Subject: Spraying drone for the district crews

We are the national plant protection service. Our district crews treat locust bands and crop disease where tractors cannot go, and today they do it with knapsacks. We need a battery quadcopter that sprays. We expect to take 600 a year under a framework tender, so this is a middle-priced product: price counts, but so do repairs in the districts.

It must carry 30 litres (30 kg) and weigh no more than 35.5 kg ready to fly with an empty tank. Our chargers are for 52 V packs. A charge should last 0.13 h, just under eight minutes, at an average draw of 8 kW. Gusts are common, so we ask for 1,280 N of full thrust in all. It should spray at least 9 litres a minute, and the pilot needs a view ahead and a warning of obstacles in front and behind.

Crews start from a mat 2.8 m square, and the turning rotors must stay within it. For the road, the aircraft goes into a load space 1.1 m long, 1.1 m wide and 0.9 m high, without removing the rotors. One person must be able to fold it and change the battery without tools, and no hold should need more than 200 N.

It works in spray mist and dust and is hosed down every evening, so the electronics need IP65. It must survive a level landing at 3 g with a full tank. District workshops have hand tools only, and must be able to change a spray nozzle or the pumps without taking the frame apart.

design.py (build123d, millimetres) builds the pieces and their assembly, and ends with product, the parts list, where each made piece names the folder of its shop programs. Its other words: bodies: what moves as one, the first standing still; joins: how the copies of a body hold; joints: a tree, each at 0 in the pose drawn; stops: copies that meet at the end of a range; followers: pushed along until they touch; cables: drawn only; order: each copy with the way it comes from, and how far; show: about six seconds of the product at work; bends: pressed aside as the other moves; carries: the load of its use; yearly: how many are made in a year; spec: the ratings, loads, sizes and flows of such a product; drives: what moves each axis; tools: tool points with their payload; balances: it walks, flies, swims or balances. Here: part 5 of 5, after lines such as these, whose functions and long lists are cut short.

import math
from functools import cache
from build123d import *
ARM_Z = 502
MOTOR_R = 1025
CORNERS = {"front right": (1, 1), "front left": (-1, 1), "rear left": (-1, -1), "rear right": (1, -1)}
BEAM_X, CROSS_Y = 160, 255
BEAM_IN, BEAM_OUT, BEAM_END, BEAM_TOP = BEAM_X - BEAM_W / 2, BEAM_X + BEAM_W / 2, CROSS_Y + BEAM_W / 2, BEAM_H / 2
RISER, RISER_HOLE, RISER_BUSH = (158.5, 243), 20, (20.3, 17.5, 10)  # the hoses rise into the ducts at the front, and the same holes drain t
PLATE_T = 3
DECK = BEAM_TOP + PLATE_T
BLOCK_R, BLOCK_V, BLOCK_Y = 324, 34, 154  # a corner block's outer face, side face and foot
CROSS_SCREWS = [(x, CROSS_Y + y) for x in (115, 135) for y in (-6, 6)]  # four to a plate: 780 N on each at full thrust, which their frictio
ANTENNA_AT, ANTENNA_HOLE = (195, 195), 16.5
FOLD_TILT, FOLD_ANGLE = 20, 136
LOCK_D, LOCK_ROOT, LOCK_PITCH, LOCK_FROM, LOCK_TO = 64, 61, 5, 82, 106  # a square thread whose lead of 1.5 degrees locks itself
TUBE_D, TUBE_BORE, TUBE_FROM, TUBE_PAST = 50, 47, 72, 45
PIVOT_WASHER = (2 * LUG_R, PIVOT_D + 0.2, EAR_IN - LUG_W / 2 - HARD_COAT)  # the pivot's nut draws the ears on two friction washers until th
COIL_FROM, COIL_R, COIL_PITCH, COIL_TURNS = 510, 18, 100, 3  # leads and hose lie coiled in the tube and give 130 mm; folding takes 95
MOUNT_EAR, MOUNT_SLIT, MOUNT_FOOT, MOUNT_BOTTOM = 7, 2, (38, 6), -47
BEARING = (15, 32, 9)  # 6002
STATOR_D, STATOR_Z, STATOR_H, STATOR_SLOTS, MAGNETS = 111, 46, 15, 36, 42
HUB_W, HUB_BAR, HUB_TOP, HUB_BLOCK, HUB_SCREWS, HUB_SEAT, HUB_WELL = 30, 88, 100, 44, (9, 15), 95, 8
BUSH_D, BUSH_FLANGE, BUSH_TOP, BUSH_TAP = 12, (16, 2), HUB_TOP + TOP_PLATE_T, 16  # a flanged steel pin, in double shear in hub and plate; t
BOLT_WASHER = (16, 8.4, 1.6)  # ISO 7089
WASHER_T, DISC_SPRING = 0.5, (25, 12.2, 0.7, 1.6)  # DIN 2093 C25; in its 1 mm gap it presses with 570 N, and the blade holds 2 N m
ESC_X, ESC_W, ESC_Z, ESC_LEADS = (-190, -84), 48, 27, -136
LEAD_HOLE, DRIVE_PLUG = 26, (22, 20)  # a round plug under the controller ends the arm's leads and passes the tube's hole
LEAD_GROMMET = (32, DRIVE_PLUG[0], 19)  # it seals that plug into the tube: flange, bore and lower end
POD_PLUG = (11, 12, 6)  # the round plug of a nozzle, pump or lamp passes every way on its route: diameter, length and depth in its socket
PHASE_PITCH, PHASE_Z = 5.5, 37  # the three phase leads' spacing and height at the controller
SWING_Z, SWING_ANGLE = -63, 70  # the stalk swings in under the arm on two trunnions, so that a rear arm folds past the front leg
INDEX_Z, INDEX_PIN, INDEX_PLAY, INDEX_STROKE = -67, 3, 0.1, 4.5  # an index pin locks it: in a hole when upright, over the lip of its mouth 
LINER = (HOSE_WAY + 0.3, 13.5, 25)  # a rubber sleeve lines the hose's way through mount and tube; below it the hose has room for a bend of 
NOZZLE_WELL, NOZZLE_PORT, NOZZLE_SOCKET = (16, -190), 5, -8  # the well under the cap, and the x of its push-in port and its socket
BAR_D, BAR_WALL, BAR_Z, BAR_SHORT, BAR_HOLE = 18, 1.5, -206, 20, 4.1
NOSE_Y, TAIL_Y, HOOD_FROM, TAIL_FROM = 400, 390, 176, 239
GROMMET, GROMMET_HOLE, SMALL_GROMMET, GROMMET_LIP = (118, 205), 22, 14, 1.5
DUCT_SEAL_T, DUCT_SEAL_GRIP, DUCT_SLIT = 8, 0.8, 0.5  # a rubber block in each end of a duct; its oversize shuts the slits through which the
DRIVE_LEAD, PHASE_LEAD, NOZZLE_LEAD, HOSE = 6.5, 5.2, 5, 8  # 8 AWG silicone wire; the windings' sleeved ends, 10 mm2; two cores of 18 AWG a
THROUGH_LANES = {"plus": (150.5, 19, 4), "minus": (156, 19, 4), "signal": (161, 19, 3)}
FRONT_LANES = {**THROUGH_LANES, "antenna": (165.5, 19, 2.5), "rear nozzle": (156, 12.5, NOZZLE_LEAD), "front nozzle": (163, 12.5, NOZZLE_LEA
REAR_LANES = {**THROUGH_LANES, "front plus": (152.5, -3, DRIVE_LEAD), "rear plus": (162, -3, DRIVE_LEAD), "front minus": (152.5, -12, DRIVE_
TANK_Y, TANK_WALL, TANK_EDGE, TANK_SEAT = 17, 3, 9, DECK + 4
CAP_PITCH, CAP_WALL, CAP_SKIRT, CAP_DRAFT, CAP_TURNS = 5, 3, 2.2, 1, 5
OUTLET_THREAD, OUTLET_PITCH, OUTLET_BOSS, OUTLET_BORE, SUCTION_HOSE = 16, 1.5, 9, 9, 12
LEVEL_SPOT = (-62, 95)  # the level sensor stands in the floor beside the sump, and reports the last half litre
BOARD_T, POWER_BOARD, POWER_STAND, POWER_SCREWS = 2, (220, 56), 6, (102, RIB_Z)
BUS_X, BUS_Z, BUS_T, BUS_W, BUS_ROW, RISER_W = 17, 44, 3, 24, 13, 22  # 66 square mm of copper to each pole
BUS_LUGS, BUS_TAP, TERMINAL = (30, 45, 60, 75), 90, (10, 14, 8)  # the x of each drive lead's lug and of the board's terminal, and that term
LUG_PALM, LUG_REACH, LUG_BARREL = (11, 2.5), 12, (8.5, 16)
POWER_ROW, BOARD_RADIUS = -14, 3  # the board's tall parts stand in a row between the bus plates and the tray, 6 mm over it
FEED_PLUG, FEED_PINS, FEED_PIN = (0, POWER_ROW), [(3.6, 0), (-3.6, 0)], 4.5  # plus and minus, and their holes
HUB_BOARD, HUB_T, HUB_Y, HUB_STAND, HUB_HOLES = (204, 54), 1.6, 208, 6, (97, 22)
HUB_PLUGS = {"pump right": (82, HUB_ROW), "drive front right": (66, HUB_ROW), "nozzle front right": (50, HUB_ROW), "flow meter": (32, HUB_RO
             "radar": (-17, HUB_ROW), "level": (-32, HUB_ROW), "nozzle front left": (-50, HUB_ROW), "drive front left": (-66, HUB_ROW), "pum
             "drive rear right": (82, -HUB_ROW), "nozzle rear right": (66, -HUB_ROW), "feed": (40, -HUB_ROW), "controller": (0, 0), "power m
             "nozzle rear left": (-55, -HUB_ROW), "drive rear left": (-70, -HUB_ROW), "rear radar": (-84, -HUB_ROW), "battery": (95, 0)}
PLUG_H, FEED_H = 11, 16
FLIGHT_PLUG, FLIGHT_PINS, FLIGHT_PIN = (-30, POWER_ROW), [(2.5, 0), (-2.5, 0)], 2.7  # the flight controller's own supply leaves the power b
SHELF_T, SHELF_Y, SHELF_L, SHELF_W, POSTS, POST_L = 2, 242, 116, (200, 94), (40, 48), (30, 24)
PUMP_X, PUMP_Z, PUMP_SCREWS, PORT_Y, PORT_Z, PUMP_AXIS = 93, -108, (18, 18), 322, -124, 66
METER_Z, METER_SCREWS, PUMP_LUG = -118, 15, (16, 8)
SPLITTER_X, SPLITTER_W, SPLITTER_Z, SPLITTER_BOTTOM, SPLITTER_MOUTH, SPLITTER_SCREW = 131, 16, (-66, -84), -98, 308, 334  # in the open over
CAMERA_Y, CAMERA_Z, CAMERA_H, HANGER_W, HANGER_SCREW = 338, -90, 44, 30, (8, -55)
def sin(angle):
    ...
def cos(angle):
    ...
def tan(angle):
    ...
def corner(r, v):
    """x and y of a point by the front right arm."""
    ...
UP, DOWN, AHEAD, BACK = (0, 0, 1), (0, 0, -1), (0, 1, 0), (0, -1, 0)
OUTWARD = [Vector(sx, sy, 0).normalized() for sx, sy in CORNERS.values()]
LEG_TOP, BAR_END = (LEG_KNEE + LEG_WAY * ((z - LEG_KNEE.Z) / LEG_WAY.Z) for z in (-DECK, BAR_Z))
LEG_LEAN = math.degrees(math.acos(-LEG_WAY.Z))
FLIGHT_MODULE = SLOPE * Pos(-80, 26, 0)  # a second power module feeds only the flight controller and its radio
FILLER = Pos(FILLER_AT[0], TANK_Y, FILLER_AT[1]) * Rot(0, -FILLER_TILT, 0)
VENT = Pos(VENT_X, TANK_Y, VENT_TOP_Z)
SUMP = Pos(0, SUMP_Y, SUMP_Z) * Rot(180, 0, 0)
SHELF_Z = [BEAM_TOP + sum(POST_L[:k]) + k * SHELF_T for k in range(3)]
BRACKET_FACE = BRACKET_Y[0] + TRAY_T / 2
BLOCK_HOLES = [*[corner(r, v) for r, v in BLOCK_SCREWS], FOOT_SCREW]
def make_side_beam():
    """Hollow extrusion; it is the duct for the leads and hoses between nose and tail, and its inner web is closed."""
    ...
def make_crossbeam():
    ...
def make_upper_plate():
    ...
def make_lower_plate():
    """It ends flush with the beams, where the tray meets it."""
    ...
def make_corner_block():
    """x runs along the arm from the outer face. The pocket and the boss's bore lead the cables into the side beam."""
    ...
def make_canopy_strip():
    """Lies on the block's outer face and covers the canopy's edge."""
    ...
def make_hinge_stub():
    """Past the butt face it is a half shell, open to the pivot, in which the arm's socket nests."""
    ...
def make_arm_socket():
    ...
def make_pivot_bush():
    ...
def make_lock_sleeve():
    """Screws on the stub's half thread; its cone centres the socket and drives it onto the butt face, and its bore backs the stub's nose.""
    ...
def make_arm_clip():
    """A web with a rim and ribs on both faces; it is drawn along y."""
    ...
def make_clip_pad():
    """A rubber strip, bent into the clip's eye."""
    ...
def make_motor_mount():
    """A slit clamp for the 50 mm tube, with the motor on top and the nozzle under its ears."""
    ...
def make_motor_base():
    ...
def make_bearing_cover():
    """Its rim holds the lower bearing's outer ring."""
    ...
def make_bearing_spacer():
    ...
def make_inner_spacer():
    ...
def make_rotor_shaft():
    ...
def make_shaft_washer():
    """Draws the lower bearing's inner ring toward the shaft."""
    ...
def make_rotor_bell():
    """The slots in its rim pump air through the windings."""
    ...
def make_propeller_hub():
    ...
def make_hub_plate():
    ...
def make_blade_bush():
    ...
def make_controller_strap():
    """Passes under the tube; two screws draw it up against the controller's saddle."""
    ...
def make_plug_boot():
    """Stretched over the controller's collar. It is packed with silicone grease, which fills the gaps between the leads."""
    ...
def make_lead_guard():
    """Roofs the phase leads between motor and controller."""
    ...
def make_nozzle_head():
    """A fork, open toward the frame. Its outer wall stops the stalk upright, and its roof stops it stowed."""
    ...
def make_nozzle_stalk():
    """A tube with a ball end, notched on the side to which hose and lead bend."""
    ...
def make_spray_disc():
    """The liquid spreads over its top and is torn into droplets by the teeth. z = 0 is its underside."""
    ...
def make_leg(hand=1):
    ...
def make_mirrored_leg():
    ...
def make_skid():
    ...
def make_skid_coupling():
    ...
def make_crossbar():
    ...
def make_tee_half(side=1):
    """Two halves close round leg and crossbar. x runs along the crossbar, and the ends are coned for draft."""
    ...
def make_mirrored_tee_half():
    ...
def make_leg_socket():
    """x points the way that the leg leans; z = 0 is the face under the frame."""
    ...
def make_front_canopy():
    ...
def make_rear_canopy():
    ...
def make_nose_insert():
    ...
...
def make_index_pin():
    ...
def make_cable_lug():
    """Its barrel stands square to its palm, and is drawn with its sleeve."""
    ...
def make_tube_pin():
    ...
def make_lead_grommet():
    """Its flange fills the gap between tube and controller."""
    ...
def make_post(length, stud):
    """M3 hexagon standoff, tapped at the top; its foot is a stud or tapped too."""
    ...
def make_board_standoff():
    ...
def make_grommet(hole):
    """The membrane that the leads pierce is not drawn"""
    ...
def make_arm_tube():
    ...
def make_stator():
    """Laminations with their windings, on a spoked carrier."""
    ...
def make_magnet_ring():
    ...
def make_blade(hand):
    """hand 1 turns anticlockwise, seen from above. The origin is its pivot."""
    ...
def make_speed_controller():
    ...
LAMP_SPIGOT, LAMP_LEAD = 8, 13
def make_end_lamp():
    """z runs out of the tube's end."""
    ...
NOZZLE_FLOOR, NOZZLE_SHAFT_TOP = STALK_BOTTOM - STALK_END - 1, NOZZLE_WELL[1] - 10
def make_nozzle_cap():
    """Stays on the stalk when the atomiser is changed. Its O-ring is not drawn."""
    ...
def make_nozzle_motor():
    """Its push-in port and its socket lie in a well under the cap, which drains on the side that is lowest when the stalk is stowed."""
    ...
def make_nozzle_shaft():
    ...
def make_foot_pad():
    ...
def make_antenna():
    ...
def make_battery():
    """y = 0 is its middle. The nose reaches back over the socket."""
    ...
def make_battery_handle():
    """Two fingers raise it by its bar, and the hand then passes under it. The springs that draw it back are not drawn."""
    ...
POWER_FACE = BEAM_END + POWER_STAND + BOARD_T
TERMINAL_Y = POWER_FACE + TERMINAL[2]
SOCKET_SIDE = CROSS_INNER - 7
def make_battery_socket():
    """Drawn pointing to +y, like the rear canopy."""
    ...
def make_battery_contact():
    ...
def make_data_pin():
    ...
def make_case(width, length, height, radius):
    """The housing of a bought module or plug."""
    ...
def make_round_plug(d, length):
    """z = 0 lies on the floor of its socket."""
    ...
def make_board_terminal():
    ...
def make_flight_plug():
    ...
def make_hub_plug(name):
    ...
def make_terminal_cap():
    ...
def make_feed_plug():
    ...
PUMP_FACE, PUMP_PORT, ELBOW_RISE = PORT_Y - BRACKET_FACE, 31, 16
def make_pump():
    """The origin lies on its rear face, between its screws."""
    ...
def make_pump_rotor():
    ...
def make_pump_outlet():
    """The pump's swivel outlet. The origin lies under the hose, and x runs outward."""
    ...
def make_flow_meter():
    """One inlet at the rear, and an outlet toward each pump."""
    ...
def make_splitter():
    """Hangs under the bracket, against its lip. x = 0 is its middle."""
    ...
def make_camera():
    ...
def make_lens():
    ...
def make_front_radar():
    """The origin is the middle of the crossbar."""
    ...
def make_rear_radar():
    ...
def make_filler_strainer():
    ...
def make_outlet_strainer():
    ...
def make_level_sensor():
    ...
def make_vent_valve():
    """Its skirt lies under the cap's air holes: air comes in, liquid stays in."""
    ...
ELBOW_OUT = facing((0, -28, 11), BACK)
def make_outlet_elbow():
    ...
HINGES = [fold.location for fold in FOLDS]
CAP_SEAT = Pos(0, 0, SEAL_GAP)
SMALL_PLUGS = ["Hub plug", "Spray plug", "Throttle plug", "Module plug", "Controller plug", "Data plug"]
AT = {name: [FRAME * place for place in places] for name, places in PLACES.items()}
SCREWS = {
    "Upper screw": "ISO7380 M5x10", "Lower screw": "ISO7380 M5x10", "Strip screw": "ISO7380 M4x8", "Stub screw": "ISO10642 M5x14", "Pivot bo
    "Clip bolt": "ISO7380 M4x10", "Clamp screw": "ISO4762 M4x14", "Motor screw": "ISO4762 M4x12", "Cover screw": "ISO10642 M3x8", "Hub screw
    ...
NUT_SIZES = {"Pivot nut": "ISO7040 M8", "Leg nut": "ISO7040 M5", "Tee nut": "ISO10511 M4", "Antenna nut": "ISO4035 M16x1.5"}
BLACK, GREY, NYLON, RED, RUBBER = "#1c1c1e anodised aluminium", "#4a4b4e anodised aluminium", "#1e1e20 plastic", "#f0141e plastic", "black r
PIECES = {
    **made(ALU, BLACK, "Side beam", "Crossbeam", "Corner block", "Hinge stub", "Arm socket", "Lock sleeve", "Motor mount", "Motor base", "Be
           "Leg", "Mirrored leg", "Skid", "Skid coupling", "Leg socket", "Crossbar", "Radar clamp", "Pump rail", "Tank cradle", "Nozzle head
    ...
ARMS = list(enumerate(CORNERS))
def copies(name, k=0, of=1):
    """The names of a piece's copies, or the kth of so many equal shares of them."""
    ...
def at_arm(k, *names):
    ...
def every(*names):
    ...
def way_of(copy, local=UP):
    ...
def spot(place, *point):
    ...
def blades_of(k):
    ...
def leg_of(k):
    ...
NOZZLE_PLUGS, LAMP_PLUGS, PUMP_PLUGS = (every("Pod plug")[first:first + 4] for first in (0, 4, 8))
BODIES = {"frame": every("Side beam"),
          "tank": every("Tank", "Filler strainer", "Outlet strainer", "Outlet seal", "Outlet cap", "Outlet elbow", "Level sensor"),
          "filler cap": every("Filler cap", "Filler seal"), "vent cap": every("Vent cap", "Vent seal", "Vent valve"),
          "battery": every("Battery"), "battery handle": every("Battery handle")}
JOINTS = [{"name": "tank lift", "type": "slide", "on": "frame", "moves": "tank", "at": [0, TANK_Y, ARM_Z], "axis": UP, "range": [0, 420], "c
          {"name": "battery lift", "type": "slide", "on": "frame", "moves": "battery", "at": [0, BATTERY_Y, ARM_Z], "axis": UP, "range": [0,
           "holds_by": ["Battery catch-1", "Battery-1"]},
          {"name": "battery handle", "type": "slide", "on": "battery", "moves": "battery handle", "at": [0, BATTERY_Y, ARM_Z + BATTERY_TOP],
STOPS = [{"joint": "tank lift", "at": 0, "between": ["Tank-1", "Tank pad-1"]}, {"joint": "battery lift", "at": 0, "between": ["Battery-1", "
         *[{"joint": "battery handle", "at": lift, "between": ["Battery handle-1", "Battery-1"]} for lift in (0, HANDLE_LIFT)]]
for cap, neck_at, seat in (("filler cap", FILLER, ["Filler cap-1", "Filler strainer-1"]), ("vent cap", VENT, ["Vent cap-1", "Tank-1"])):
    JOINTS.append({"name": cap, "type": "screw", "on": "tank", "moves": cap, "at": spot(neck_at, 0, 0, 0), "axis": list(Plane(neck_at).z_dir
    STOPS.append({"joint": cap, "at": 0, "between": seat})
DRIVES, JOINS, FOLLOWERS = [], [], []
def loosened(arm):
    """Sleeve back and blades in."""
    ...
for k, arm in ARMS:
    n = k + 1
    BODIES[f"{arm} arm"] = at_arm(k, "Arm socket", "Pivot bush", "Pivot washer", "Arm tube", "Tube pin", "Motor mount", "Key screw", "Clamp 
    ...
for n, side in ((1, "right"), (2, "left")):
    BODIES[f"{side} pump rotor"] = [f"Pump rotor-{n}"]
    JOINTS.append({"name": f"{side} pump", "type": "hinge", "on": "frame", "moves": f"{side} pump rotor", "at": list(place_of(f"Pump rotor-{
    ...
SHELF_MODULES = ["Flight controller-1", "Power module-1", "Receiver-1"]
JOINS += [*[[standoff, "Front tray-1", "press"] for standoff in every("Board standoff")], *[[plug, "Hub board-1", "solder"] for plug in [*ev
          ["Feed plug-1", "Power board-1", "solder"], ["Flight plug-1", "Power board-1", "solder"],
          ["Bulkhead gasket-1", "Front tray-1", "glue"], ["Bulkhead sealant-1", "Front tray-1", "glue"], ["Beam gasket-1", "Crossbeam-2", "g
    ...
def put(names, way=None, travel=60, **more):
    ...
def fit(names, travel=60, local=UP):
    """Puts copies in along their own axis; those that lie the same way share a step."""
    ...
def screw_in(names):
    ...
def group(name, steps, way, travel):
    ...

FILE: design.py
def screw_on(name, neck_at):
    return put([name], Plane(neck_at).z_dir, CAP_TURNS * CAP_PITCH, lead=CAP_PITCH, at=spot(neck_at, 0, 0, 0))


def trestle_steps(k, j):
    """Two legs, joined by a crossbar."""
    steps = [put([f"Crossbar-{k // 2 + 1}"])]
    for i in (k, j):
        up_leg = way_of(f"Leg socket-{i + 1}", (-sin(LEG_LEAN), 0, cos(LEG_LEAN)))
        steps += [*fit([f"Mirrored tee half-{i + 1}"], 20, DOWN), *group(f"leg {i + 1}", [put([leg_of(i)]), put([f"Foot pad-{i + 1}"], along=leg_of(i))], way_of(f"Tee half-{i + 1}"), 30),
                  *fit([f"Tee half-{i + 1}"], 20), *screw_in(at_arm(i, "Bar bolt")), *screw_in(at_arm(i, "Ring bolt")), *screw_in(at_arm(i, "Tee nut")),
                  put([f"Leg socket-{i + 1}"], up_leg, 50), *screw_in(at_arm(i, "Leg bolt")), *screw_in(at_arm(i, "Leg nut"))]
    return steps


def motor_steps(k):
    """While the shaft is pressed in, a drift under the lower inner ring backs the upper one through the inner spacer."""
    n, outer, inner = k + 1, at_arm(k, "Bearing outer ring"), at_arm(k, "Bearing inner ring")
    hub = group(f"hub {n}", [put([f"Propeller hub-{n}"]), put(at_arm(k, "Blade bush"), DOWN, 26)], UP, 10)
    rotor = [put([f"Rotor bell-{n}"]), put([f"Magnet ring-{n}"], DOWN, 10), put([f"Rotor shaft-{n}"], DOWN, 50), *hub, *screw_in(at_arm(k, "Hub screw"))]
    return [put([f"Motor base-{n}"]), put([outer[1], inner[1]], DOWN, 40), put(at_arm(k, "Bearing spacer", "Inner spacer"), DOWN, 30), put([outer[0], inner[0]], DOWN, 20), put([f"Stator-{n}"], UP, 30),
            *group(f"rotor {n}", rotor, UP, 40), put([f"Shaft washer-{n}"], DOWN, 10), *screw_in(at_arm(k, "Shaft screw")), put([f"Bearing cover-{n}"], DOWN, 10), *screw_in(at_arm(k, "Cover screw"))]


def arm_steps(k):
    n, out = k + 1, OUTWARD[k]
    boom = [put([f"Arm socket-{n}"]), *fit([f"Pivot bush-{n}"], 30), *fit(at_arm(k, "Pivot washer"), 5), put([f"Arm tube-{n}"], out, 75), *fit([f"Tube pin-{n}"], 6)]
    nozzle = [put([f"Nozzle motor-{n}", f"Nozzle shaft-{n}"]), put([f"Spray disc-{n}"], DOWN, 15), *screw_in(at_arm(k, "Disc screw")), *fit([NOZZLE_PLUGS[k]], 20),
              put([f"Nozzle cap-{n}"], UP, 15), *screw_in(at_arm(k, "Cap screw")), put([f"Nozzle stalk-{n}"], UP, 15)]
    controller = group(f"controller {n}", [put([f"Speed controller-{n}"]), *fit([f"Drive plug-{n}"], 25), put([f"Plug boot-{n}"], out, 25)], UP, 50)
    lamp = group(f"lamp {n}", [put([f"End lamp-{n}"]), *fit([LAMP_PLUGS[k]], 10)], out, 20)
    return [put([f"Hinge stub-{n}"], out, 50), *screw_in(at_arm(k, "Stub screw")), *group(f"boom {n}", boom, out, 90), *screw_in(at_arm(k, "Pivot bolt")), *screw_in(at_arm(k, "Pivot nut")),
            put([f"Lock sleeve-{n}"], path=[list(out * 30), list(out * 650)], lead=LOCK_PITCH, at=spot(HINGES[k], 0, 0, LOCK_FROM)), *fit(at_arm(k, "Lock plunger", "Lock ball"), 20),
            put([f"Motor mount-{n}"], out, 95), *screw_in(at_arm(k, "Key screw")), *screw_in(at_arm(k, "Clamp screw")), *group(f"motor {n}", motor_steps(k), UP, 20), *screw_in(at_arm(k, "Motor screw")),
            put([f"Lead grommet-{n}"], UP, 12), *controller, put(at_arm(k, "Controller strap"), DOWN, 50), *screw_in(at_arm(k, "Strap screw")),
            put([f"Lead guard-{n}"], UP, 50), *screw_in(at_arm(k, "Guard screw")), *lamp, *screw_in(at_arm(k, "Lamp screw")),
            put([f"Hose liner-{n}"], DOWN, 30), put([f"Nozzle head-{n}"], DOWN, 20), *screw_in(at_arm(k, "Head screw")),
            *group(f"nozzle {n}", nozzle, DOWN, 25), *fit(at_arm(k, "Trunnion"), 20), *fit(at_arm(k, "Stalk plunger", "Stalk pin"), 22)]


def propeller_steps(k):
    washers = at_arm(k, "Blade washer")
    return [put(washers[::2], UP, 20), put(blades_of(k), UP, 20), put(washers[1::2], UP, 10), put(at_arm(k, "Blade spring"), UP, 10),
            put(at_arm(k, "Hub plate"), UP, 10), put(at_arm(k, "Bolt washer"), UP, 5), *screw_in(at_arm(k, "Blade bolt"))]


ORDER = [put(["Side beam-1"])]
for k in (0, 3, 1, 2):
    plates = [put([f"Lower plate-{k + 1}"]), put([f"Plate nut-{k + 1}"], UP, 5), put([f"Corner block-{k + 1}"], UP, 10), *screw_in(at_arm(k, "Lower screw")[:len(BLOCK_HOLES)])]
    ORDER += [*group(f"corner {k + 1}", plates, DOWN, 70), *screw_in(at_arm(k, "Lower screw")[len(BLOCK_HOLES):][:1])]
    if k == 3:
        ORDER += [put(every("Crossbeam"), UP, 70), put(["Side beam-2"], (-1, 0, 0), 20)]
ORDER += [
    *screw_in([screw for k, _ in ARMS for screw in at_arm(k, "Lower screw")[-len(CROSS_SCREWS):]]),
    *[step for n in (1, 2) for step in group(f"antenna plate {n}", [put([f"Upper plate-{n}"]), put([f"Antenna-{n}"], UP, 15), *screw_in([f"Antenna nut-{n}"])], UP, 20)],
    put(every("Upper plate")[2:], UP, 10), *screw_in(every("Upper screw")),
    *[step for k, _ in ARMS for step in group(f"clip {k + 1}", [put([f"Arm clip-{k + 1}"]), put([f"Clip pad-{k + 1}"], AHEAD, 20)], way_of(f"Arm clip-{k + 1}", (1, 0, 0)), 20)],
    *screw_in(every("Clip bolt")),
    *[step for n, way in enumerate((UP, UP, DOWN, DOWN), 1) for step in group(f"cradle {n}", [put([f"Tank cradle-{n}"]), put([f"Cradle lip-{n}"], -Vector(way), 5)], way, 10)],
    *screw_in(every("Cradle screw")), put(every("Tank pad"), UP, 10),
    *[step for n, sx in ((1, 1), (2, -1)) for step in group(f"guide {n}", [put([f"Battery guide-{n}"]), put([f"Battery catch-{n}"], (sx, 0, 0), 70)], UP, 100)], *screw_in(every("Guide screw")),
    put(every("Battery socket", "Battery contact", "Data pin"), UP, 20), *screw_in(every("Socket screw")), put(["Beam gasket-1"], UP, 30), put(["Dock seal-1"], UP, 45),
    put(every("Board spacer"), BACK, 10), *group("power board", [put(["Power board-1"]), put([*every("Board terminal", "Flight plug"), "Feed plug-1"], BACK, 12)], BACK, 30),
    *screw_in(every("Power board screw")), *[step for n in (1, 2) for step in group(f"bus {n}", [put([f"Bus plate-{n}"]), *fit(copies("Bus nut", n - 1, 2), 5)], BACK, 20)],
    *screw_in(every("Terminal screw")), put(every("Terminal cap"), BACK, 12), put(every("Cable lug"), BACK, 20), *screw_in(every("Bus screw")),
    put(every("Riser bush"), DOWN, 15), put(every("Front duct seal"), AHEAD, 25), put(every("Rear duct seal"), BACK, 25),
    *group("front floor", [put(["Front tray-1"]), *fit(every("Tab nut")[:2], 5), put(every("Board standoff"), DOWN, 12), put(every("Grommet"), UP, 10),
                           *fit(every("Front gasket")[:1], 10), *fit(every("Front gasket")[1:], 10, DOWN), *fit(["Power module-2"], 20)], DOWN, 80),
    *group("rear floor", [put(["Rear tray-1"]), *fit(every("Tab nut")[2:], 5), *fit(every("Rear gasket")[:1], 10), *fit(every("Rear gasket")[1:], 10, DOWN)], DOWN, 30), *screw_in(every("Tray screw")),
    *[put([f"Corner seal-{k + 1}"], (-CORNERS[arm][0], 0, 0), 10) for k, arm in ARMS], put(every("Tray sealant", "Bulkhead sealant"), in_place="poured"),
    *fit(["Bulkhead gasket-1"], 10), put(every("Front deck gasket", "Rear deck gasket"), UP, 10),
    *group("hub board", [put(["Hub board-1"]), put([*every(*SMALL_PLUGS), "Feed plug-2"], UP, 10)], UP, 70), *screw_in(every("Hub board screw")),
    *group("landing gear", [*trestle_steps(0, 1), put(every("Skid coupling")[:2], BACK, 30), put(every("Skid"), BACK, 30), put(every("Skid coupling")[2:], BACK, 30),
                            *group("rear trestle", trestle_steps(2, 3), BACK, 30)], DOWN, 30),
    *screw_in(every("Leg screw")), put(["Front radar-1"], AHEAD, 20), put(["Radar clamp-1"], BACK, 30), *screw_in(every("Radar screw")),
    *group("avionics", [put(["Main shelf-1"]), put(every("Lower post"), UP, 10), *screw_in(every("Post screw")[:4]), put(SHELF_MODULES, UP, 40),
                        put(["Upper shelf-1"], UP, 10), put(every("Upper post"), UP, 10), put(["RTK unit-1"], UP, 30), put(["Upper shelf-2"], UP, 10), *screw_in(every("Post screw")[4:]),
                        put(["Satellite antenna-1"], UP, 10)], UP, 20), *screw_in(every("Shelf screw")),
    put(["Pump rail-1"], DOWN, 20),
    *group("spray module", [put(["Pump bracket-1"]), *fit(every("Lip nut"), 5), *fit(["Small grommet-1"], 10), put(every("Splitter"), DOWN, 60), *screw_in(every("Splitter screw")),
                            *[put([f"Pump-{n}", f"Pump rotor-{n}", f"Pump outlet-{n}"], DOWN, 90) for n in (1, 2)], put(["Flow meter-1"], AHEAD, 20),
                            *screw_in(every("Pump screw")), *fit(PUMP_PLUGS, 15)], DOWN, 20),
    *screw_in(every("Module screw")),
    *[step for k, _ in ARMS for step in arm_steps(k)],
    *group("nose", [put(["Front canopy-1"]), *fit(["Nose insert-1"], 10)], UP, 140), *screw_in(every("Canopy screw")),
    *group("camera", [put(every("Camera", "Camera lens")), put(["Camera hanger-1"], UP, 10), *screw_in(every("Camera screw"))], AHEAD, 70), *screw_in(every("Hanger screw")),
    *group("tail", [put(["Rear canopy-1"]), *group("tail window", [put(["Tail insert-1"]), *fit(["Rear radar-1"], 10, DOWN)], way_of("Tail insert-1"), 20)], UP, 110), *screw_in(every("Dock screw")),
    *screw_in(every("Insert screw")),
    *fit(every("Canopy strip"), 10), *screw_in(every("Strip screw")),
    *group("tank", [put(["Tank-1"]), *fit(["Filler strainer-1"], 50), {"group": "filler", "steps": [put(["Filler cap-1"]), *fit(["Filler seal-1"], 25, DOWN)]}, screw_on("@filler", FILLER),
                    {"group": "vent", "steps": [put(["Vent cap-1"]), *fit(every("Vent seal", "Vent valve"), 22, DOWN)]}, screw_on("@vent", VENT), *fit(["Outlet strainer-1"], 45),
                    *fit(["Outlet seal-1"], 10), {"group": "outlet", "steps": [put(["Outlet cap-1"]), *fit(["Outlet elbow-1"], 14)]}, screw_on("@outlet", SUMP), *fit(["Level sensor-1"], 15)], UP, 450),
    put(every("Battery", "Battery handle"), UP, 300),
    *[step for k, _ in ARMS for step in propeller_steps(k)]]


# ---------------------------------------------------------------- leads and hoses
OVER_BEAM, RISER_PITCH, HOSE_Z, DRIVE_X = 44, 8.6, 5, 168  # the leads' height over the front crossbeam; the hoses' spacing and height in a duct; the front drive leads' lane at their window
LUG_END = TERMINAL_Y + BUS_T + LUG_PALM[1] + LUG_BARREL[1]
POLE_COLOURS = {"plus": "red rubber", "minus": "black rubber"}


def bent(d, *runs):
    """Points and ways through the corners of (body, points) runs, bent to a little over three diameters."""
    corners = [(body, Vector(point)) for body, points in runs for point in points]
    ways = [(b - a).normalized() for (_, a), (_, b) in zip(corners, corners[1:])]
    through = [(*corners[0], ways[0])]
    for (body, point), come, go in zip(corners[1:], ways, ways[1:]):
        reach = max(3.2 * d * tan(come.get_angle(go) / 2), 2)
        for at, way in ((point - come * reach, come), (point + go * reach, go)):
            if (at - through[-1][1]).dot(way) > 1:
                through.append((body, at, way))
    if (corners[-1][1] - through[-1][1]).dot(ways[-1]) < 1:
        through.pop()
    return [*through, (*corners[-1], ways[-1])]


def cable(d, finish, through):
    return {"d": d, "finish": finish, "through": [[body, list(at + Vector(0, 0, ARM_Z)), list(way)] for body, at, way in through]}


def lead(d, finish, *runs):
    return cable(d, finish, bent(d, *runs))


def hub_plug(name):
    x, y = HUB_PLUGS[name]
    return x, HUB_Y + y, -BEAM_TOP + HUB_STAND + HUB_T + (FEED_H if name == "feed" else PLUG_H)


def from_hub(name, z):
    """Straight up from a plug of the hub board."""
    return [hub_plug(name), (*hub_plug(name)[:2], z)]


def over_beam(sx, lane, y, z):
    """From beside the hub board up over the crossbeam, and back through a lane of the duct's front seal. The loops lie one in another."""
    k, (x, height, _) = list(FRONT_LANES).index(lane), FRONT_LANES[lane]
    inner, turn = sx * (BEAM_IN - 6 - 4.8 * k), BEAM_END + 14 + 4.5 * k
    return [(inner, y, z), (inner, y, OVER_BEAM), (inner, turn, OVER_BEAM), (sx * x, turn, height), (sx * x, BEAM_END - DUCT_SEAL_T - 6, height)]


def into_duct(name, lane, y, z, pin=0):
    """From a plug of the hub board into the duct on its side."""
    return [*[(x + pin, y0, z0) for x, y0, z0 in from_hub(name, z)], *over_beam(math.copysign(1, HUB_PLUGS[name][0]), lane, y, z)]

def arm_leads(k, arm):
    """Power, signal and lamp leads, phase leads and hose of one arm. Each keeps to a lane (v, z) in the bores."""
    sx, sy = CORNERS[arm]
    body, end_name = f"{arm} arm", arm.split()[0]

    def mirrored(*points):
        return [(sx * x, y, z) for x, y, z in points]

    def on_arm(*points):
        return [(sx * corner(r, v)[0], sy * corner(r, v)[1], z) for r, v, z in points]

    def coil(v, z):
        """The slack for the fold, wound in the tube."""
        angles = [math.degrees(math.atan2(z, v)) + 90 * i for i in range(4 * COIL_TURNS + 1)]
        return [(body, Vector(*on_arm((COIL_FROM + COIL_PITCH * i / 4, COIL_R * cos(a), COIL_R * sin(a)))), Vector(*on_arm((COIL_PITCH / math.tau, -COIL_R * sin(a), COIL_R * cos(a)))).normalized())
                for i, a in enumerate(angles)]

    def in_pod(*points):
        return on_arm(*[(MOTOR_R + x, v, z) for x, v, z in points])

    def through_arm(d, finish, start, v, z, y, end, port=None):
        """On from the block's pocket, where it turns out of the web's window at y, along the arm to its end; there x counts from the rotor. A port (x, z) lies under the nozzle's cap."""
        inner = bent(d, ("frame", [*start, (sx * (y + v / cos(45)), sy * y, z), *on_arm((BLOCK_R + 20, v, z))]), (body, on_arm((COIL_FROM - 36, v, z))))
        outer = bent(d, (body, [*on_arm((COIL_FROM + COIL_TURNS * COIL_PITCH + 36, *end[0][1:])), *in_pod(*end)]))
        x, _, z_end = end[-1]
        in_stalk = [(f"{arm} stalk", Vector(*in_pod((a, 0, b))), Vector(DOWN)) for a, b in ((x, 2 * SWING_Z - z_end), (x, NOZZLE_FLOOR + 2), port)] if port else []
        return cable(d, finish, [*inner, *coil(v, z), *outer, *in_stalk])

    def to_controller(x, v, z):
        return (ESC_LEADS + x, v, z), (ESC_LEADS + x, v, LEAD_GROMMET[2])

    def to_nozzle(x, aside, z):
        """It passes beside the controller's leads, at (v, z)."""
        return (ESC_LEADS + 20, *aside), (-60, 0, z), (x, 0, z), (x, 0, MOUNT_BOTTOM + 3)

    leads = []
    for pole, plate, v, z in (("plus", 1, -8, -2), ("minus", -1, 8, -9)):
        # A plate's outer lugs serve the near duct and its inner ones the far duct; the rear arm's lead takes the outer loop
        lug, barrel = plate * (BUS_LUGS[::-1] if sx == plate else BUS_LUGS)[sy < 0], BUS_ROW + plate * LUG_REACH
        (x, height, d), turn, y = REAR_LANES[f"{end_name} {pole}"], -LUG_END - (21 if sy > 0 else 30), (213 if sy > 0 else 201) - v
        duct = [(x, -100, height), (DRIVE_X, 100, height), (DRIVE_X, y, height)] if sy > 0 else [(x, -y, height)]
        start = [(lug, -LUG_END, barrel), (lug, turn, barrel), *mirrored((x, turn, height), (x, -BEAM_END, height), *duct)]
        leads.append(through_arm(d, POLE_COLOURS[pole], start, v, z, y, to_controller(0, math.copysign(5.5, v), z)))
    # Signal and nozzle leads run over the hoses
    (x, top, d), y = FRONT_LANES[f"{end_name} nozzle"], 207 if sy > 0 else 197
    start = [*into_duct(f"nozzle {arm}", f"{end_name} nozzle", 235 if sy > 0 else 191, 6), (sx * x, sy * y, top)]
    leads.append(through_arm(d, RUBBER, start, 9, 12, y, to_nozzle(-4.1, (14, 10), -5), (NOZZLE_SOCKET, NOZZLE_WELL[1] + POD_PLUG[1] - POD_PLUG[2])))
    (x, _, d), y = FRONT_LANES[f"{end_name} drive"], 219 if sy > 0 else 210
    x += 4 if sy > 0 else -1
    start = [*into_duct(f"drive {arm}", f"{end_name} drive", 230 if sy > 0 else 195, 0), *mirrored((x, 235, top), (x, sy * y, top))]
    leads.append(through_arm(d, RUBBER, start, -12, 9, y, to_controller(-6, 0, 7)))
    x, z = RISER[0] + sy * RISER_PITCH / 2, SPLITTER_Z[sy > 0]
    duct, y = ([(x, 191.5, HOSE_Z), (202, 191.5, HOSE_Z)], 230) if sy > 0 else ([(x, -195, HOSE_Z)], 195)
    start = mirrored((SPLITTER_X, SPLITTER_MOUTH, z), (SPLITTER_X, SPLITTER_MOUTH - 10, z), (x, RISER[1], z), (x, RISER[1], HOSE_Z), *duct)
    leads.append(through_arm(HOSE, "black plastic", start, 0, HOSE_Z, y, to_nozzle(2.5, (-14, HOSE_Z), HOSE_Z), (NOZZLE_PORT, NOZZLE_WELL[1])))
    for v in (-PHASE_PITCH, 0, PHASE_PITCH):
        leads.append(lead(PHASE_LEAD, RUBBER, (body, in_pod((-43, v, STATOR_Z - 3), (-49, v, PHASE_Z), (ESC_X[1], v, PHASE_Z)))))
    for finish, v in (("red rubber", 1), ("black rubber", -1)):
        leads.append(lead(1.6, finish, (body, in_pod((TUBE_PAST - LAMP_SPIGOT - POD_PLUG[1] + POD_PLUG[2], v, LAMP_LEAD), *to_controller(6, v, LAMP_LEAD)))))
    return leads


def under_nose(name, slot, *rest):
    """From the hub board down through a grommet."""
    x, y = math.copysign(GROMMET[0], HUB_PLUGS[name][0]) + slot[0], GROMMET[1] + slot[1]
    return [*from_hub(name, 16), (x, y, 16), (x, y, rest[0][2]), *rest]


def to_tail(sx, lane, y):
    """Along a duct and out of its rear seal, to y."""
    x, z, _ = THROUGH_LANES[lane]
    return sx * x, y, z


def to_power_board(sx, pole, x, height):
    """Round in the tail and under the lugs, to a pin of a plug that stands so high on the power board."""
    y = -POWER_FACE - (30 if (pole == "plus") == (sx > 0) else 35)
    return [to_tail(sx, pole, y), (sx * 120, y, POWER_ROW), (x, y, POWER_ROW), (x, -POWER_FACE - height, POWER_ROW)]


def from_module(pole, pin):
    """From the flight controller's power module to the left duct."""
    (x, z, _), y = THROUGH_LANES[pole], MODULE_IN[1] - pin
    return [(MODULE_IN[0], y, MODULE_IN[2]), (MODULE_IN[0] - 14 + pin, y, MODULE_IN[2]), (-x, BEAM_END + 16 - pin, z), (-x, BEAM_END - DUCT_SEAL_T, z)]


def antenna_lead(sx):
    """From the pocket forward through the duct's seal, and back over the crossbeam to the RTK unit."""
    (x, z, d), (_, _, over, *loop) = FRONT_LANES["antenna"], over_beam(1, "antenna", 0, 0)
    points = [(*ANTENNA_AT, DECK - PLATE_T - 9), (*ANTENNA_AT, 11), (x, ANTENNA_AT[1], z - 1), (x, 230, z), *reversed(loop), (*over[:2], SHELF_2), (over[0] - 40, SHELF_Y, SHELF_2), (28, SHELF_Y, SHELF_2)]
    return lead(d, RUBBER, ("frame", [(sx * a, b, c) for a, b, c in points]))


ELBOW_MOUTH = SUMP * CAP_SEAT * Pos(0, 0, CAP_WALL) * ELBOW_OUT
ELBOW_END = ELBOW_MOUTH.position
LEVEL_END = LEVEL_AT.position.Z - 8
SHELF_1, SHELF_2, SHELF_3 = (z + SHELF_T + 8 for z in SHELF_Z)
WAY_Y = SHELF_Y + SHELF_WAY[1]
MODULE_IN, MODULE_OUT = (tuple((FLIGHT_MODULE * Pos(x, 0, 9)).position) for x in (-28, 28))
VIDEO_Z = CAMERA_WAY[1] + 3
# Rails
#   52 V, 170 A in loaded hover and 470 A at full thrust with spraying: battery (its own switch and protection cut everything), 500 A socket, bus plates, screwed lugs.
#     Each rotor: a 150 A speed controller on a red and a black 8 AWG lead from its lugs to its drive plug (110 A at full thrust); three phase leads to the stator; sensorless, no brake.
#   The pack's gauge sends voltage, current, charge and temperature over the socket's data pins, the data lead and the hub board to the flight controller's CAN port;
#     a divider on the hub board gives it the voltage a second time. On either it warns the pilot, and lands before the pack's protection acts.
#   Flight supply, 12 V 1.5 A: its own 3 A fuse and plug on the power board, the power module on the front tray, flight controller; receiver and RTK unit hang on that.
#   52 V, 28 A at full flow: 40 A fuse on the power board, two 12 AWG leads, hub board, and there a fuse for each branch.
#     Each nozzle (7 A peak) and pump (3.5 A) has its own driver inside, on a lead with plus, minus and a pulse line and a plug at both ends.
#   12 V, 5 A: the power module on the shelf, hub board, and there a fuse for each branch: camera, both radars, flow meter, level sensor and the flight controller's second input.
# No bus is shared: each throttle, nozzle, pump and sensor has a line of its own across the hub board to the flight controller.
#   Each controller feeds its end lamp through the drive plug. There is no stop button: the radio disarms the drives.
# The leads and hose of an arm share a braided sleeve through beam, block and fold; they are drawn bare
CABLES = [
    *[cable for k, arm in ARMS for cable in arm_leads(k, arm)],
    *[lead(4, finish, ("frame", [*into_duct("feed", pole, 183 if pin > 0 else 187, 14 - pin, pin), *to_power_board(1, pole, FEED_PLUG[0] + pin, FEED_H)])) for (pole, finish), (pin, _) in zip(POLE_COLOURS.items(), FEED_PINS)],
    *[lead(4, finish, ("frame", [*from_module(pole, pin), *to_power_board(-1, pole, FLIGHT_PLUG[0] + pin, 12)])) for (pole, finish), (pin, _) in zip(POLE_COLOURS.items(), FLIGHT_PINS)],
    lead(3, RUBBER, ("frame", [*into_duct("battery", "signal", 218, -1), to_tail(1, "signal", -BEAM_END - 16), (130, -BEAM_END - 16, BUS_Z), (130, -CROSS_Y, BUS_Z), (SOCKET_SIDE, -CROSS_Y, BUS_Z)])),
    lead(3, RUBBER, ("frame", [MODULE_OUT, (-22, *MODULE_OUT[1:]), (-22, MODULE_OUT[1], SHELF_1), (-22, SHELF_Y + 42, SHELF_1)])),
    lead(3, RUBBER, ("frame", [(0, CAMERA_Y - 13, VIDEO_Z), (0, GROMMET[1] + 3, VIDEO_Z), (GROMMET[0] + 5, GROMMET[1] + 3, VIDEO_Z), (GROMMET[0] + 5, GROMMET[1] + 3, SHELF_1), (100, SHELF_Y, SHELF_1), (80, SHELF_Y, SHELF_1)])),
    lead(3, RUBBER, ("frame", [*into_duct("rear radar", "signal", 199, -1), to_tail(-1, "signal", -348), (0, -348, 14), (0, 10.6 - TAIL_Y, 14)])),
    *[lead(4, RUBBER, ("frame", under_nose(f"pump {side}", (0, 4), (sx * PUMP_X, GROMMET[1] + 6, PUMP_Z), (sx * PUMP_X, BRACKET_FACE - POD_PLUG[1] + POD_PLUG[2], PUMP_Z)))) for sx, side in ((1, "right"), (-1, "left"))],
    lead(3, RUBBER, ("frame", under_nose("camera", (-4, -2), (2, GROMMET[1], CAMERA_WAY[1]), (2, BRACKET_FACE + 30, CAMERA_WAY[1]), (2, CAMERA_Y - 13, CAMERA_WAY[1])))),
    lead(3, RUBBER, ("frame", under_nose("flow meter", (3, -3), (-2, GROMMET[1] - 5, CAMERA_WAY[1]), (-2, BRACKET_FACE + 25, CAMERA_WAY[1]), (-2, BRACKET_FACE + 25, METER_Z + 16)))),
    lead(3, RUBBER, ("frame", under_nose("radar", (4, -2), (-14, 196, -128), (-14, 196, BAR_Z - 23), (-72, 260, BAR_Z - 23), (-72, BAR_END.Y + 21, BAR_Z - 23), (-50, BAR_END.Y + 21, BAR_Z - 23)))),
    lead(3, RUBBER, ("frame", under_nose("level", (-3, -3), *[(LEVEL_SPOT[0], y, z) for y, z in ((186, -140), (186, LEVEL_END - 16), (LEVEL_SPOT[1], LEVEL_END - 16), (LEVEL_SPOT[1], LEVEL_END))]))),
    lead(6, RUBBER, ("frame", [*from_hub("controller", -4), (0, WAY_Y, 16), (0, WAY_Y, SHELF_1 + 6), (0, SHELF_Y - 26, SHELF_1 + 6)])),
    lead(4, RUBBER, ("frame", [*from_hub("power module", -2), (-60, WAY_Y, 18), (-60, WAY_Y, SHELF_1 + 2), (-60, SHELF_Y - 20, SHELF_1 + 2)])),
    lead(3, RUBBER, ("frame", [(64, SHELF_Y - 20, SHELF_1), (64, SHELF_Y - 38, SHELF_1), (18, SHELF_Y - 38, SHELF_1), (18, SHELF_Y - 26, SHELF_1)])),
    lead(2.5, RUBBER, ("frame", [(12, SHELF_Y + 42, SHELF_1), (12, SHELF_Y + 62, SHELF_1), (12, SHELF_Y + 62, SHELF_2), (12, SHELF_Y + 40, SHELF_2)])),
    lead(2.5, RUBBER, ("frame", [(-12, SHELF_Y + 40, SHELF_2), (-12, SHELF_Y + 62, SHELF_2), (-12, SHELF_Y + 62, SHELF_3), (-12, SHELF_Y + 30, SHELF_3)])),
    *[antenna_lead(sx) for sx in (1, -1)],
    lead(SUCTION_HOSE, "white plastic", ("frame", [ELBOW_END, (0, 182, ELBOW_END.Z), (0, 182, METER_Z), (0, BRACKET_FACE - 10, METER_Z)])),
    *[lead(HOSE, "white plastic", ("frame", [(sx * 24, PORT_Y, PORT_Z), (sx * (PUMP_X - PUMP_PORT), PORT_Y, PORT_Z)])) for sx in (1, -1)],
    *[lead(HOSE, "black plastic", ("frame", [(sx * SPLITTER_X, PORT_Y, PORT_Z + ELBOW_RISE), (sx * SPLITTER_X, PORT_Y, SPLITTER_BOTTOM)])) for sx in (1, -1)]]


def all_arms(joint, value):
    return {f"{arm} {joint}": value for arm in CORNERS}


def spraying(turns):
    return {**all_arms("rotor", 360 * turns), **all_arms("nozzle", 720 * turns), "right pump": 360 * turns, "left pump": 360 * turns}


def folded(end, angle):
    return {f"{end} {side} fold": angle for side in ("left", "right")}


def swing_stalks(angle):
    """Pull the rear nozzles' pins, swing the stalks, and let the pins drop in again."""
    return [{"move": {f"rear {side} {joint}": value for side in ("left", "right")}, "seconds": seconds}
            for joint, value, seconds in (("stalk pin", INDEX_STROKE, 0.1), ("stalk", angle, 0.4), ("stalk pin", 0, 0.1))]


product = {
    "name": "Folding 30 litre spraying quadcopter",
    "yearly": 600,
    "pieces": PIECES,
    "bodies": BODIES,
    "joins": JOINS,
    "joints": JOINTS,
    "stops": STOPS,
    "followers": FOLLOWERS,
    "bends": [[catch, "Battery-1"] for catch in every("Battery catch")],
    "drives": DRIVES,
    "cables": CABLES,
    "order": ORDER,
    "balances": True,
    "tools": [{"on": "Tank-1", "at": [0, TANK_Y, ARM_Z - 40], "payload_kg": 30}],
    "carries": [{"on": ["Tank-1"], "newtons": 300}],
    "show": [{"move": spraying(8), "seconds": 3, "steady": True},
             {"move": {name: value for arm in CORNERS for name, value in loosened(arm).items()}, "seconds": 0.6}, *swing_stalks(SWING_ANGLE),
             {"move": folded("rear", FOLD_ANGLE), "seconds": 0.9}, {"move": folded("front", FOLD_ANGLE), "seconds": 0.9},
             {"move": folded("front", 0), "seconds": 0.6}, {"move": folded("rear", 0), "seconds": 0.6},
             *swing_stalks(0), {"move": {name: 0 for arm in CORNERS for name in loosened(arm)}, "seconds": 0.5}],
    # The IP number is that of the two bays: it rests on their foam gaskets, duct seals, sealant beads and membrane grommets, and the frame's joints are bedded in sealant.
    # What lies outside the bays is potted and has sealed plugs
    "spec": {"size": [None, None, 715], "grams": 35500, "volts": 52, "watts": 8000, "ip": 65, "run_hours": 0.13,
             "flows": [{"of": "water", "bar": 0, "in": spot(FILLER, 0, 0, -5), "out": spot(ELBOW_MOUTH, 0, 0, -2), "bore": 8}],
             "loads": [{"on": f"Propeller hub-{k + 1}", "newtons": 320, "way": UP} for k, _ in ARMS]},
}

if __name__ == "__main__":
    assembly = Compound(children=[
        *[at * make_side_beam() for at in AT["Side beam"]],  # Side beam
        *[at * make_crossbeam() for at in AT["Crossbeam"]],  # Crossbeam
        *[at * make_corner_block() for at in AT["Corner block"]],  # Corner block
        *[at * make_upper_plate() for at in AT["Upper plate"]],  # Upper plate
        *[at * make_lower_plate() for at in AT["Lower plate"]],  # Lower plate
        *[at * make_clinch_nut(5) for at in AT["Plate nut"]],  # Plate nut
        *[at * make_screw(SCREWS["Upper screw"]) for at in AT["Upper screw"]],  # Upper screw
        *[at * make_screw(SCREWS["Lower screw"]) for at in AT["Lower screw"]],  # Lower screw
        *[at * make_ring(*RISER_BUSH) for at in AT["Riser bush"]],  # Riser bush
        *[at * make_canopy_strip() for at in AT["Canopy strip"]],  # Canopy strip
        *[at * make_screw(SCREWS["Strip screw"]) for at in AT["Strip screw"]],  # Strip screw
        *[at * make_hinge_stub() for at in AT["Hinge stub"]],  # Hinge stub
        *[at * make_screw(SCREWS["Stub screw"]) for at in AT["Stub screw"]],  # Stub screw
        *[at * make_arm_socket() for at in AT["Arm socket"]],  # Arm socket
        *[at * make_pivot_bush() for at in AT["Pivot bush"]],  # Pivot bush
        *[at * make_ring(*PIVOT_WASHER) for at in AT["Pivot washer"]],  # Pivot washer
        *[at * make_screw(SCREWS["Pivot bolt"]) for at in AT["Pivot bolt"]],  # Pivot bolt
        *[at * make_nut(NUT_SIZES["Pivot nut"]) for at in AT["Pivot nut"]],  # Pivot nut
        *[at * make_lock_sleeve() for at in AT["Lock sleeve"]],  # Lock sleeve
        *[at * make_plunger() for at in AT["Lock plunger"]],  # Lock plunger
        *[at * make_plunger_ball() for at in AT["Lock ball"]],  # Lock ball
        *[at * make_arm_tube() for at in AT["Arm tube"]],  # Arm tube
        *[at * make_tube_pin() for at in AT["Tube pin"]],  # Tube pin
        *[at * make_arm_clip() for at in AT["Arm clip"]],  # Arm clip
        *[at * make_clip_pad() for at in AT["Clip pad"]],  # Clip pad
        *[at * make_screw(SCREWS["Clip bolt"]) for at in AT["Clip bolt"]],  # Clip bolt
        *[at * make_motor_mount() for at in AT["Motor mount"]],  # Motor mount
        *[at * make_screw(SCREWS["Key screw"]) for at in AT["Key screw"]],  # Key screw
        *[at * make_screw(SCREWS["Clamp screw"]) for at in AT["Clamp screw"]],  # Clamp screw
        *[at * make_motor_base() for at in AT["Motor base"]],  # Motor base
        *[at * make_screw(SCREWS["Motor screw"]) for at in AT["Motor screw"]],  # Motor screw
        *[at * make_stator() for at in AT["Stator"]],  # Stator
        *[at * make_ring(BEARING[1], 21, BEARING[2]) for at in AT["Bearing outer ring"]],  # Bearing outer ring
        *[at * make_ring(20.4, BEARING[0], BEARING[2]) for at in AT["Bearing inner ring"]],  # Bearing inner ring
        *[at * make_bearing_spacer() for at in AT["Bearing spacer"]],  # Bearing spacer
        *[at * make_inner_spacer() for at in AT["Inner spacer"]],  # Inner spacer
        *[at * make_shaft_washer() for at in AT["Shaft washer"]],  # Shaft washer
        *[at * make_screw(SCREWS["Shaft screw"]) for at in AT["Shaft screw"]],  # Shaft screw
        *[at * make_bearing_cover() for at in AT["Bearing cover"]],  # Bearing cover
        *[at * make_screw(SCREWS["Cover screw"]) for at in AT["Cover screw"]],  # Cover screw
        *[at * make_rotor_shaft() for at in AT["Rotor shaft"]],  # Rotor shaft
        *[at * make_rotor_bell() for at in AT["Rotor bell"]],  # Rotor bell
        *[at * make_magnet_ring() for at in AT["Magnet ring"]],  # Magnet ring
        *[at * make_propeller_hub() for at in AT["Propeller hub"]],  # Propeller hub
        *[at * make_screw(SCREWS["Hub screw"]) for at in AT["Hub screw"]],  # Hub screw
        *[at * make_blade_bush() for at in AT["Blade bush"]],  # Blade bush
        *[at * make_ring(HUB_W - 2, BUSH_D + 0.2, WASHER_T) for at in AT["Blade washer"]],  # Blade washer
        *[at * make_blade_spring() for at in AT["Blade spring"]],  # Blade spring
        *[at * make_blade(1) for at in AT["Anticlockwise blade"]],  # Anticlockwise blade
        *[at * make_blade(-1) for at in AT["Clockwise blade"]],  # Clockwise blade
        *[at * make_hub_plate() for at in AT["Hub plate"]],  # Hub plate
        *[at * make_ring(*BOLT_WASHER) for at in AT["Bolt washer"]],  # Bolt washer
        *[at * make_screw(SCREWS["Blade bolt"]) for at in AT["Blade bolt"]],  # Blade bolt
        *[at * make_lead_grommet() for at in AT["Lead grommet"]],  # Lead grommet
        *[at * make_round_plug(*DRIVE_PLUG) for at in AT["Drive plug"]],  # Drive plug
        *[at * make_speed_controller() for at in AT["Speed controller"]],  # Speed controller
        *[at * make_plug_boot() for at in AT["Plug boot"]],  # Plug boot
        *[at * make_controller_strap() for at in AT["Controller strap"]],  # Controller strap
        *[at * make_screw(SCREWS["Strap screw"]) for at in AT["Strap screw"]],  # Strap screw
        *[at * make_lead_guard() for at in AT["Lead guard"]],  # Lead guard
        *[at * make_screw(SCREWS["Guard screw"]) for at in AT["Guard screw"]],  # Guard screw
        *[at * make_end_lamp() for at in AT["End lamp"]],  # End lamp
        *[at * make_screw(SCREWS["Lamp screw"]) for at in AT["Lamp screw"]],  # Lamp screw
        *[at * make_nozzle_head() for at in AT["Nozzle head"]],  # Nozzle head
        *[at * make_screw(SCREWS["Head screw"]) for at in AT["Head screw"]],  # Head screw
        *[at * make_ring(*LINER) for at in AT["Hose liner"]],  # Hose liner
        *[at * make_nozzle_stalk() for at in AT["Nozzle stalk"]],  # Nozzle stalk
        *[at * make_trunnion() for at in AT["Trunnion"]],  # Trunnion
        *[at * make_index_plunger() for at in AT["Stalk plunger"]],  # Stalk plunger
        *[at * make_index_pin() for at in AT["Stalk pin"]],  # Stalk pin
        *[at * make_nozzle_cap() for at in AT["Nozzle cap"]],  # Nozzle cap
        *[at * make_screw(SCREWS["Cap screw"]) for at in AT["Cap screw"]],  # Cap screw
        *[at * make_round_plug(*POD_PLUG[:2]) for at in AT["Pod plug"]],  # Pod plug
        *[at * make_nozzle_motor() for at in AT["Nozzle motor"]],  # Nozzle motor
        *[at * make_nozzle_shaft() for at in AT["Nozzle shaft"]],  # Nozzle shaft
        *[at * make_spray_disc() for at in AT["Spray disc"]],  # Spray disc
        *[at * make_screw(SCREWS["Disc screw"]) for at in AT["Disc screw"]],  # Disc screw
        *[at * make_leg() for at in AT["Leg"]],  # Leg
        *[at * make_mirrored_leg() for at in AT["Mirrored leg"]],  # Mirrored leg
        *[at * make_foot_pad() for at in AT["Foot pad"]],  # Foot pad
        *[at * make_skid() for at in AT["Skid"]],  # Skid
        *[at * make_skid_coupling() for at in AT["Skid coupling"]],  # Skid coupling
        *[at * make_leg_socket() for at in AT["Leg socket"]],  # Leg socket
        *[at * make_screw(SCREWS["Leg bolt"]) for at in AT["Leg bolt"]],  # Leg bolt
        *[at * make_nut(NUT_SIZES["Leg nut"]) for at in AT["Leg nut"]],  # Leg nut
        *[at * make_screw(SCREWS["Leg screw"]) for at in AT["Leg screw"]],  # Leg screw
        *[at * make_crossbar() for at in AT["Crossbar"]],  # Crossbar
        *[at * make_tee_half() for at in AT["Tee half"]],  # Tee half
        *[at * make_mirrored_tee_half() for at in AT["Mirrored tee half"]],  # Mirrored tee half
        *[at * make_screw(SCREWS["Ring bolt"]) for at in AT["Ring bolt"]],  # Ring bolt
        *[at * make_screw(SCREWS["Bar bolt"]) for at in AT["Bar bolt"]],  # Bar bolt

        *[at * make_nut(NUT_SIZES["Tee nut"]) for at in AT["Tee nut"]],  # Tee nut
        *[at * make_front_radar() for at in AT["Front radar"]],  # Front radar
        *[at * make_radar_clamp() for at in AT["Radar clamp"]],  # Radar clamp
        *[at * make_screw(SCREWS["Radar screw"]) for at in AT["Radar screw"]],  # Radar screw
        *[at * make_front_tray() for at in AT["Front tray"]],  # Front tray
        *[at * make_rear_tray() for at in AT["Rear tray"]],  # Rear tray
        *[at * make_screw(SCREWS["Tray screw"]) for at in AT["Tray screw"]],  # Tray screw
        *[at * make_clinch_nut(3) for at in AT["Tab nut"]],  # Tab nut
        *[at * make_grommet(GROMMET_HOLE) for at in AT["Grommet"]],  # Grommet
        *[at * make_grommet(SMALL_GROMMET) for at in AT["Small grommet"]],  # Small grommet
        *[at * make_front_gasket() for at in AT["Front gasket"]],  # Front gasket
        *[at * make_rear_gasket() for at in AT["Rear gasket"]],  # Rear gasket
        *[at * make_bulkhead_gasket() for at in AT["Bulkhead gasket"]],  # Bulkhead gasket
        *[at * make_beam_gasket() for at in AT["Beam gasket"]],  # Beam gasket
        *[at * make_front_deck_gasket() for at in AT["Front deck gasket"]],  # Front deck gasket
        *[at * make_rear_deck_gasket() for at in AT["Rear deck gasket"]],  # Rear deck gasket
        *[at * make_corner_seal() for at in AT["Corner seal"]],  # Corner seal
        *[at * make_front_duct_seal() for at in AT["Front duct seal"]],  # Front duct seal
        *[at * make_rear_duct_seal() for at in AT["Rear duct seal"]],  # Rear duct seal
        *[at * make_tray_sealant() for at in AT["Tray sealant"]],  # Tray sealant
        *[at * make_bulkhead_sealant() for at in AT["Bulkhead sealant"]],  # Bulkhead sealant
        *[at * make_dock_seal() for at in AT["Dock seal"]],  # Dock seal
        *[at * make_front_canopy() for at in AT["Front canopy"]],  # Front canopy
        *[at * make_screw(SCREWS["Canopy screw"]) for at in AT["Canopy screw"]],  # Canopy screw
        *[at * make_nose_insert() for at in AT["Nose insert"]],  # Nose insert
        *[at * make_screw(SCREWS["Insert screw"]) for at in AT["Insert screw"]],  # Insert screw
        *[at * make_rear_canopy() for at in AT["Rear canopy"]],  # Rear canopy
        *[at * make_screw(SCREWS["Dock screw"]) for at in AT["Dock screw"]],  # Dock screw
        *[at * make_tail_insert() for at in AT["Tail insert"]],  # Tail insert
        *[at * make_rear_radar() for at in AT["Rear radar"]],  # Rear radar
        *[at * make_camera_hanger() for at in AT["Camera hanger"]],  # Camera hanger
        *[at * make_screw(SCREWS["Hanger screw"]) for at in AT["Hanger screw"]],  # Hanger screw
        *[at * make_clinch_nut(3) for at in AT["Lip nut"]],  # Lip nut
        *[at * make_camera() for at in AT["Camera"]],  # Camera
        *[at * make_lens() for at in AT["Camera lens"]],  # Camera lens
        *[at * make_screw(SCREWS["Camera screw"]) for at in AT["Camera screw"]],  # Camera screw
        *[at * make_antenna() for at in AT["Antenna"]],  # Antenna
        *[at * make_nut(NUT_SIZES["Antenna nut"]) for at in AT["Antenna nut"]],  # Antenna nut
        *[at * make_battery_guide() for at in AT["Battery guide"]],  # Battery guide
        *[at * make_battery_catch() for at in AT["Battery catch"]],  # Battery catch
        *[at * make_screw(SCREWS["Guide screw"]) for at in AT["Guide screw"]],  # Guide screw
        *[at * make_battery_socket() for at in AT["Battery socket"]],  # Battery socket
        *[at * make_battery_contact() for at in AT["Battery contact"]],  # Battery contact
        *[at * make_data_pin() for at in AT["Data pin"]],  # Data pin
        *[at * make_screw(SCREWS["Socket screw"]) for at in AT["Socket screw"]],  # Socket screw
        *[at * make_battery() for at in AT["Battery"]],  # Battery
        *[at * make_battery_handle() for at in AT["Battery handle"]],  # Battery handle
        *[at * make_power_board() for at in AT["Power board"]],  # Power board
        *[at * make_ring(7, 3.2, POWER_STAND) for at in AT["Board spacer"]],  # Board spacer
        *[at * make_screw(SCREWS["Power board screw"]) for at in AT["Power board screw"]],  # Power board screw
        *[at * make_board_terminal() for at in AT["Board terminal"]],  # Board terminal
        *[at * make_feed_plug() for at in AT["Feed plug"]],  # Feed plug
        *[at * make_flight_plug() for at in AT["Flight plug"]],  # Flight plug
        *[at * make_bus_plate() for at in AT["Bus plate"]],  # Bus plate
        *[at * make_clinch_nut(5) for at in AT["Bus nut"]],  # Bus nut
        *[at * make_cable_lug() for at in AT["Cable lug"]],  # Cable lug
        *[at * make_screw(SCREWS["Bus screw"]) for at in AT["Bus screw"]],  # Bus screw
        *[at * make_screw(SCREWS["Terminal screw"]) for at in AT["Terminal screw"]],  # Terminal screw
        *[at * make_terminal_cap() for at in AT["Terminal cap"]],  # Terminal cap
        *[at * make_board_standoff() for at in AT["Board standoff"]],  # Board standoff
        *[at * make_hub_board() for at in AT["Hub board"]],  # Hub board
        *[at * make_screw(SCREWS["Hub board screw"]) for at in AT["Hub board screw"]],  # Hub board screw
        *[at * make_hub_plug("level") for at in AT["Hub plug"]],  # Hub plug
        *[at * make_hub_plug("nozzle") for at in AT["Spray plug"]],  # Spray plug
        *[at * make_hub_plug("drive") for at in AT["Throttle plug"]],  # Throttle plug
        *[at * make_hub_plug("power") for at in AT["Module plug"]],  # Module plug
        *[at * make_hub_plug("controller") for at in AT["Controller plug"]],  # Controller plug
        *[at * make_hub_plug("battery") for at in AT["Data plug"]],  # Data plug
        *[at * make_main_shelf() for at in AT["Main shelf"]],  # Main shelf
        *[at * make_upper_shelf() for at in AT["Upper shelf"]],  # Upper shelf
        *[at * make_screw(SCREWS["Shelf screw"]) for at in AT["Shelf screw"]],  # Shelf screw
        *[at * make_post(POST_L[0], 0) for at in AT["Lower post"]],  # Lower post
        *[at * make_post(POST_L[1], 8) for at in AT["Upper post"]],  # Upper post
        *[at * make_screw(SCREWS["Post screw"]) for at in AT["Post screw"]],  # Post screw
        *[at * make_case(56, 68, 22, 4) for at in AT["Flight controller"]],  # Flight controller
        *[at * make_case(32, 56, 18, 3) for at in AT["Power module"]],  # Power module
        *[at * make_case(32, 56, 14, 3) for at in AT["Receiver"]],  # Receiver
        *[at * make_case(56, 72, 18, 4) for at in AT["RTK unit"]],  # RTK unit
        *[at * make_case(60, 60, 14, 24) for at in AT["Satellite antenna"]],  # Satellite antenna
        *[at * make_pump_rail() for at in AT["Pump rail"]],  # Pump rail
        *[at * make_pump_bracket() for at in AT["Pump bracket"]],  # Pump bracket
        *[at * make_screw(SCREWS["Module screw"]) for at in AT["Module screw"]],  # Module screw
        *[at * make_pump() for at in AT["Pump"]],  # Pump
        *[at * make_pump_rotor() for at in AT["Pump rotor"]],  # Pump rotor
        *[at * make_pump_outlet() for at in AT["Pump outlet"]],  # Pump outlet
        *[at * make_flow_meter() for at in AT["Flow meter"]],  # Flow meter
        *[at * make_screw(SCREWS["Pump screw"]) for at in AT["Pump screw"]],  # Pump screw
        *[at * make_splitter() for at in AT["Splitter"]],  # Splitter
        *[at * make_screw(SCREWS["Splitter screw"]) for at in AT["Splitter screw"]],  # Splitter screw
        *[at * make_tank_cradle() for at in AT["Tank cradle"]],  # Tank cradle
        *[at * make_cradle_lip() for at in AT["Cradle lip"]],  # Cradle lip
        *[at * make_screw(SCREWS["Cradle screw"]) for at in AT["Cradle screw"]],  # Cradle screw
        *[at * make_tank_pad() for at in AT["Tank pad"]],  # Tank pad
        *[at * make_tank() for at in AT["Tank"]],  # Tank
        *[at * make_filler_strainer() for at in AT["Filler strainer"]],  # Filler strainer
        *[at * make_filler_seal() for at in AT["Filler seal"]],  # Filler seal
        *[at * make_filler_cap() for at in AT["Filler cap"]],  # Filler cap
        *[at * make_vent_cap() for at in AT["Vent cap"]],  # Vent cap
        *[at * make_vent_seal() for at in AT["Vent seal"]],  # Vent seal
        *[at * make_vent_valve() for at in AT["Vent valve"]],  # Vent valve
        *[at * make_outlet_strainer() for at in AT["Outlet strainer"]],  # Outlet strainer
        *[at * make_outlet_seal() for at in AT["Outlet seal"]],  # Outlet seal
        *[at * make_outlet_cap() for at in AT["Outlet cap"]],  # Outlet cap
        *[at * make_outlet_elbow() for at in AT["Outlet elbow"]],  # Outlet elbow
        *[at * make_level_sensor() for at in AT["Level sensor"]],  # Level sensor
    ])
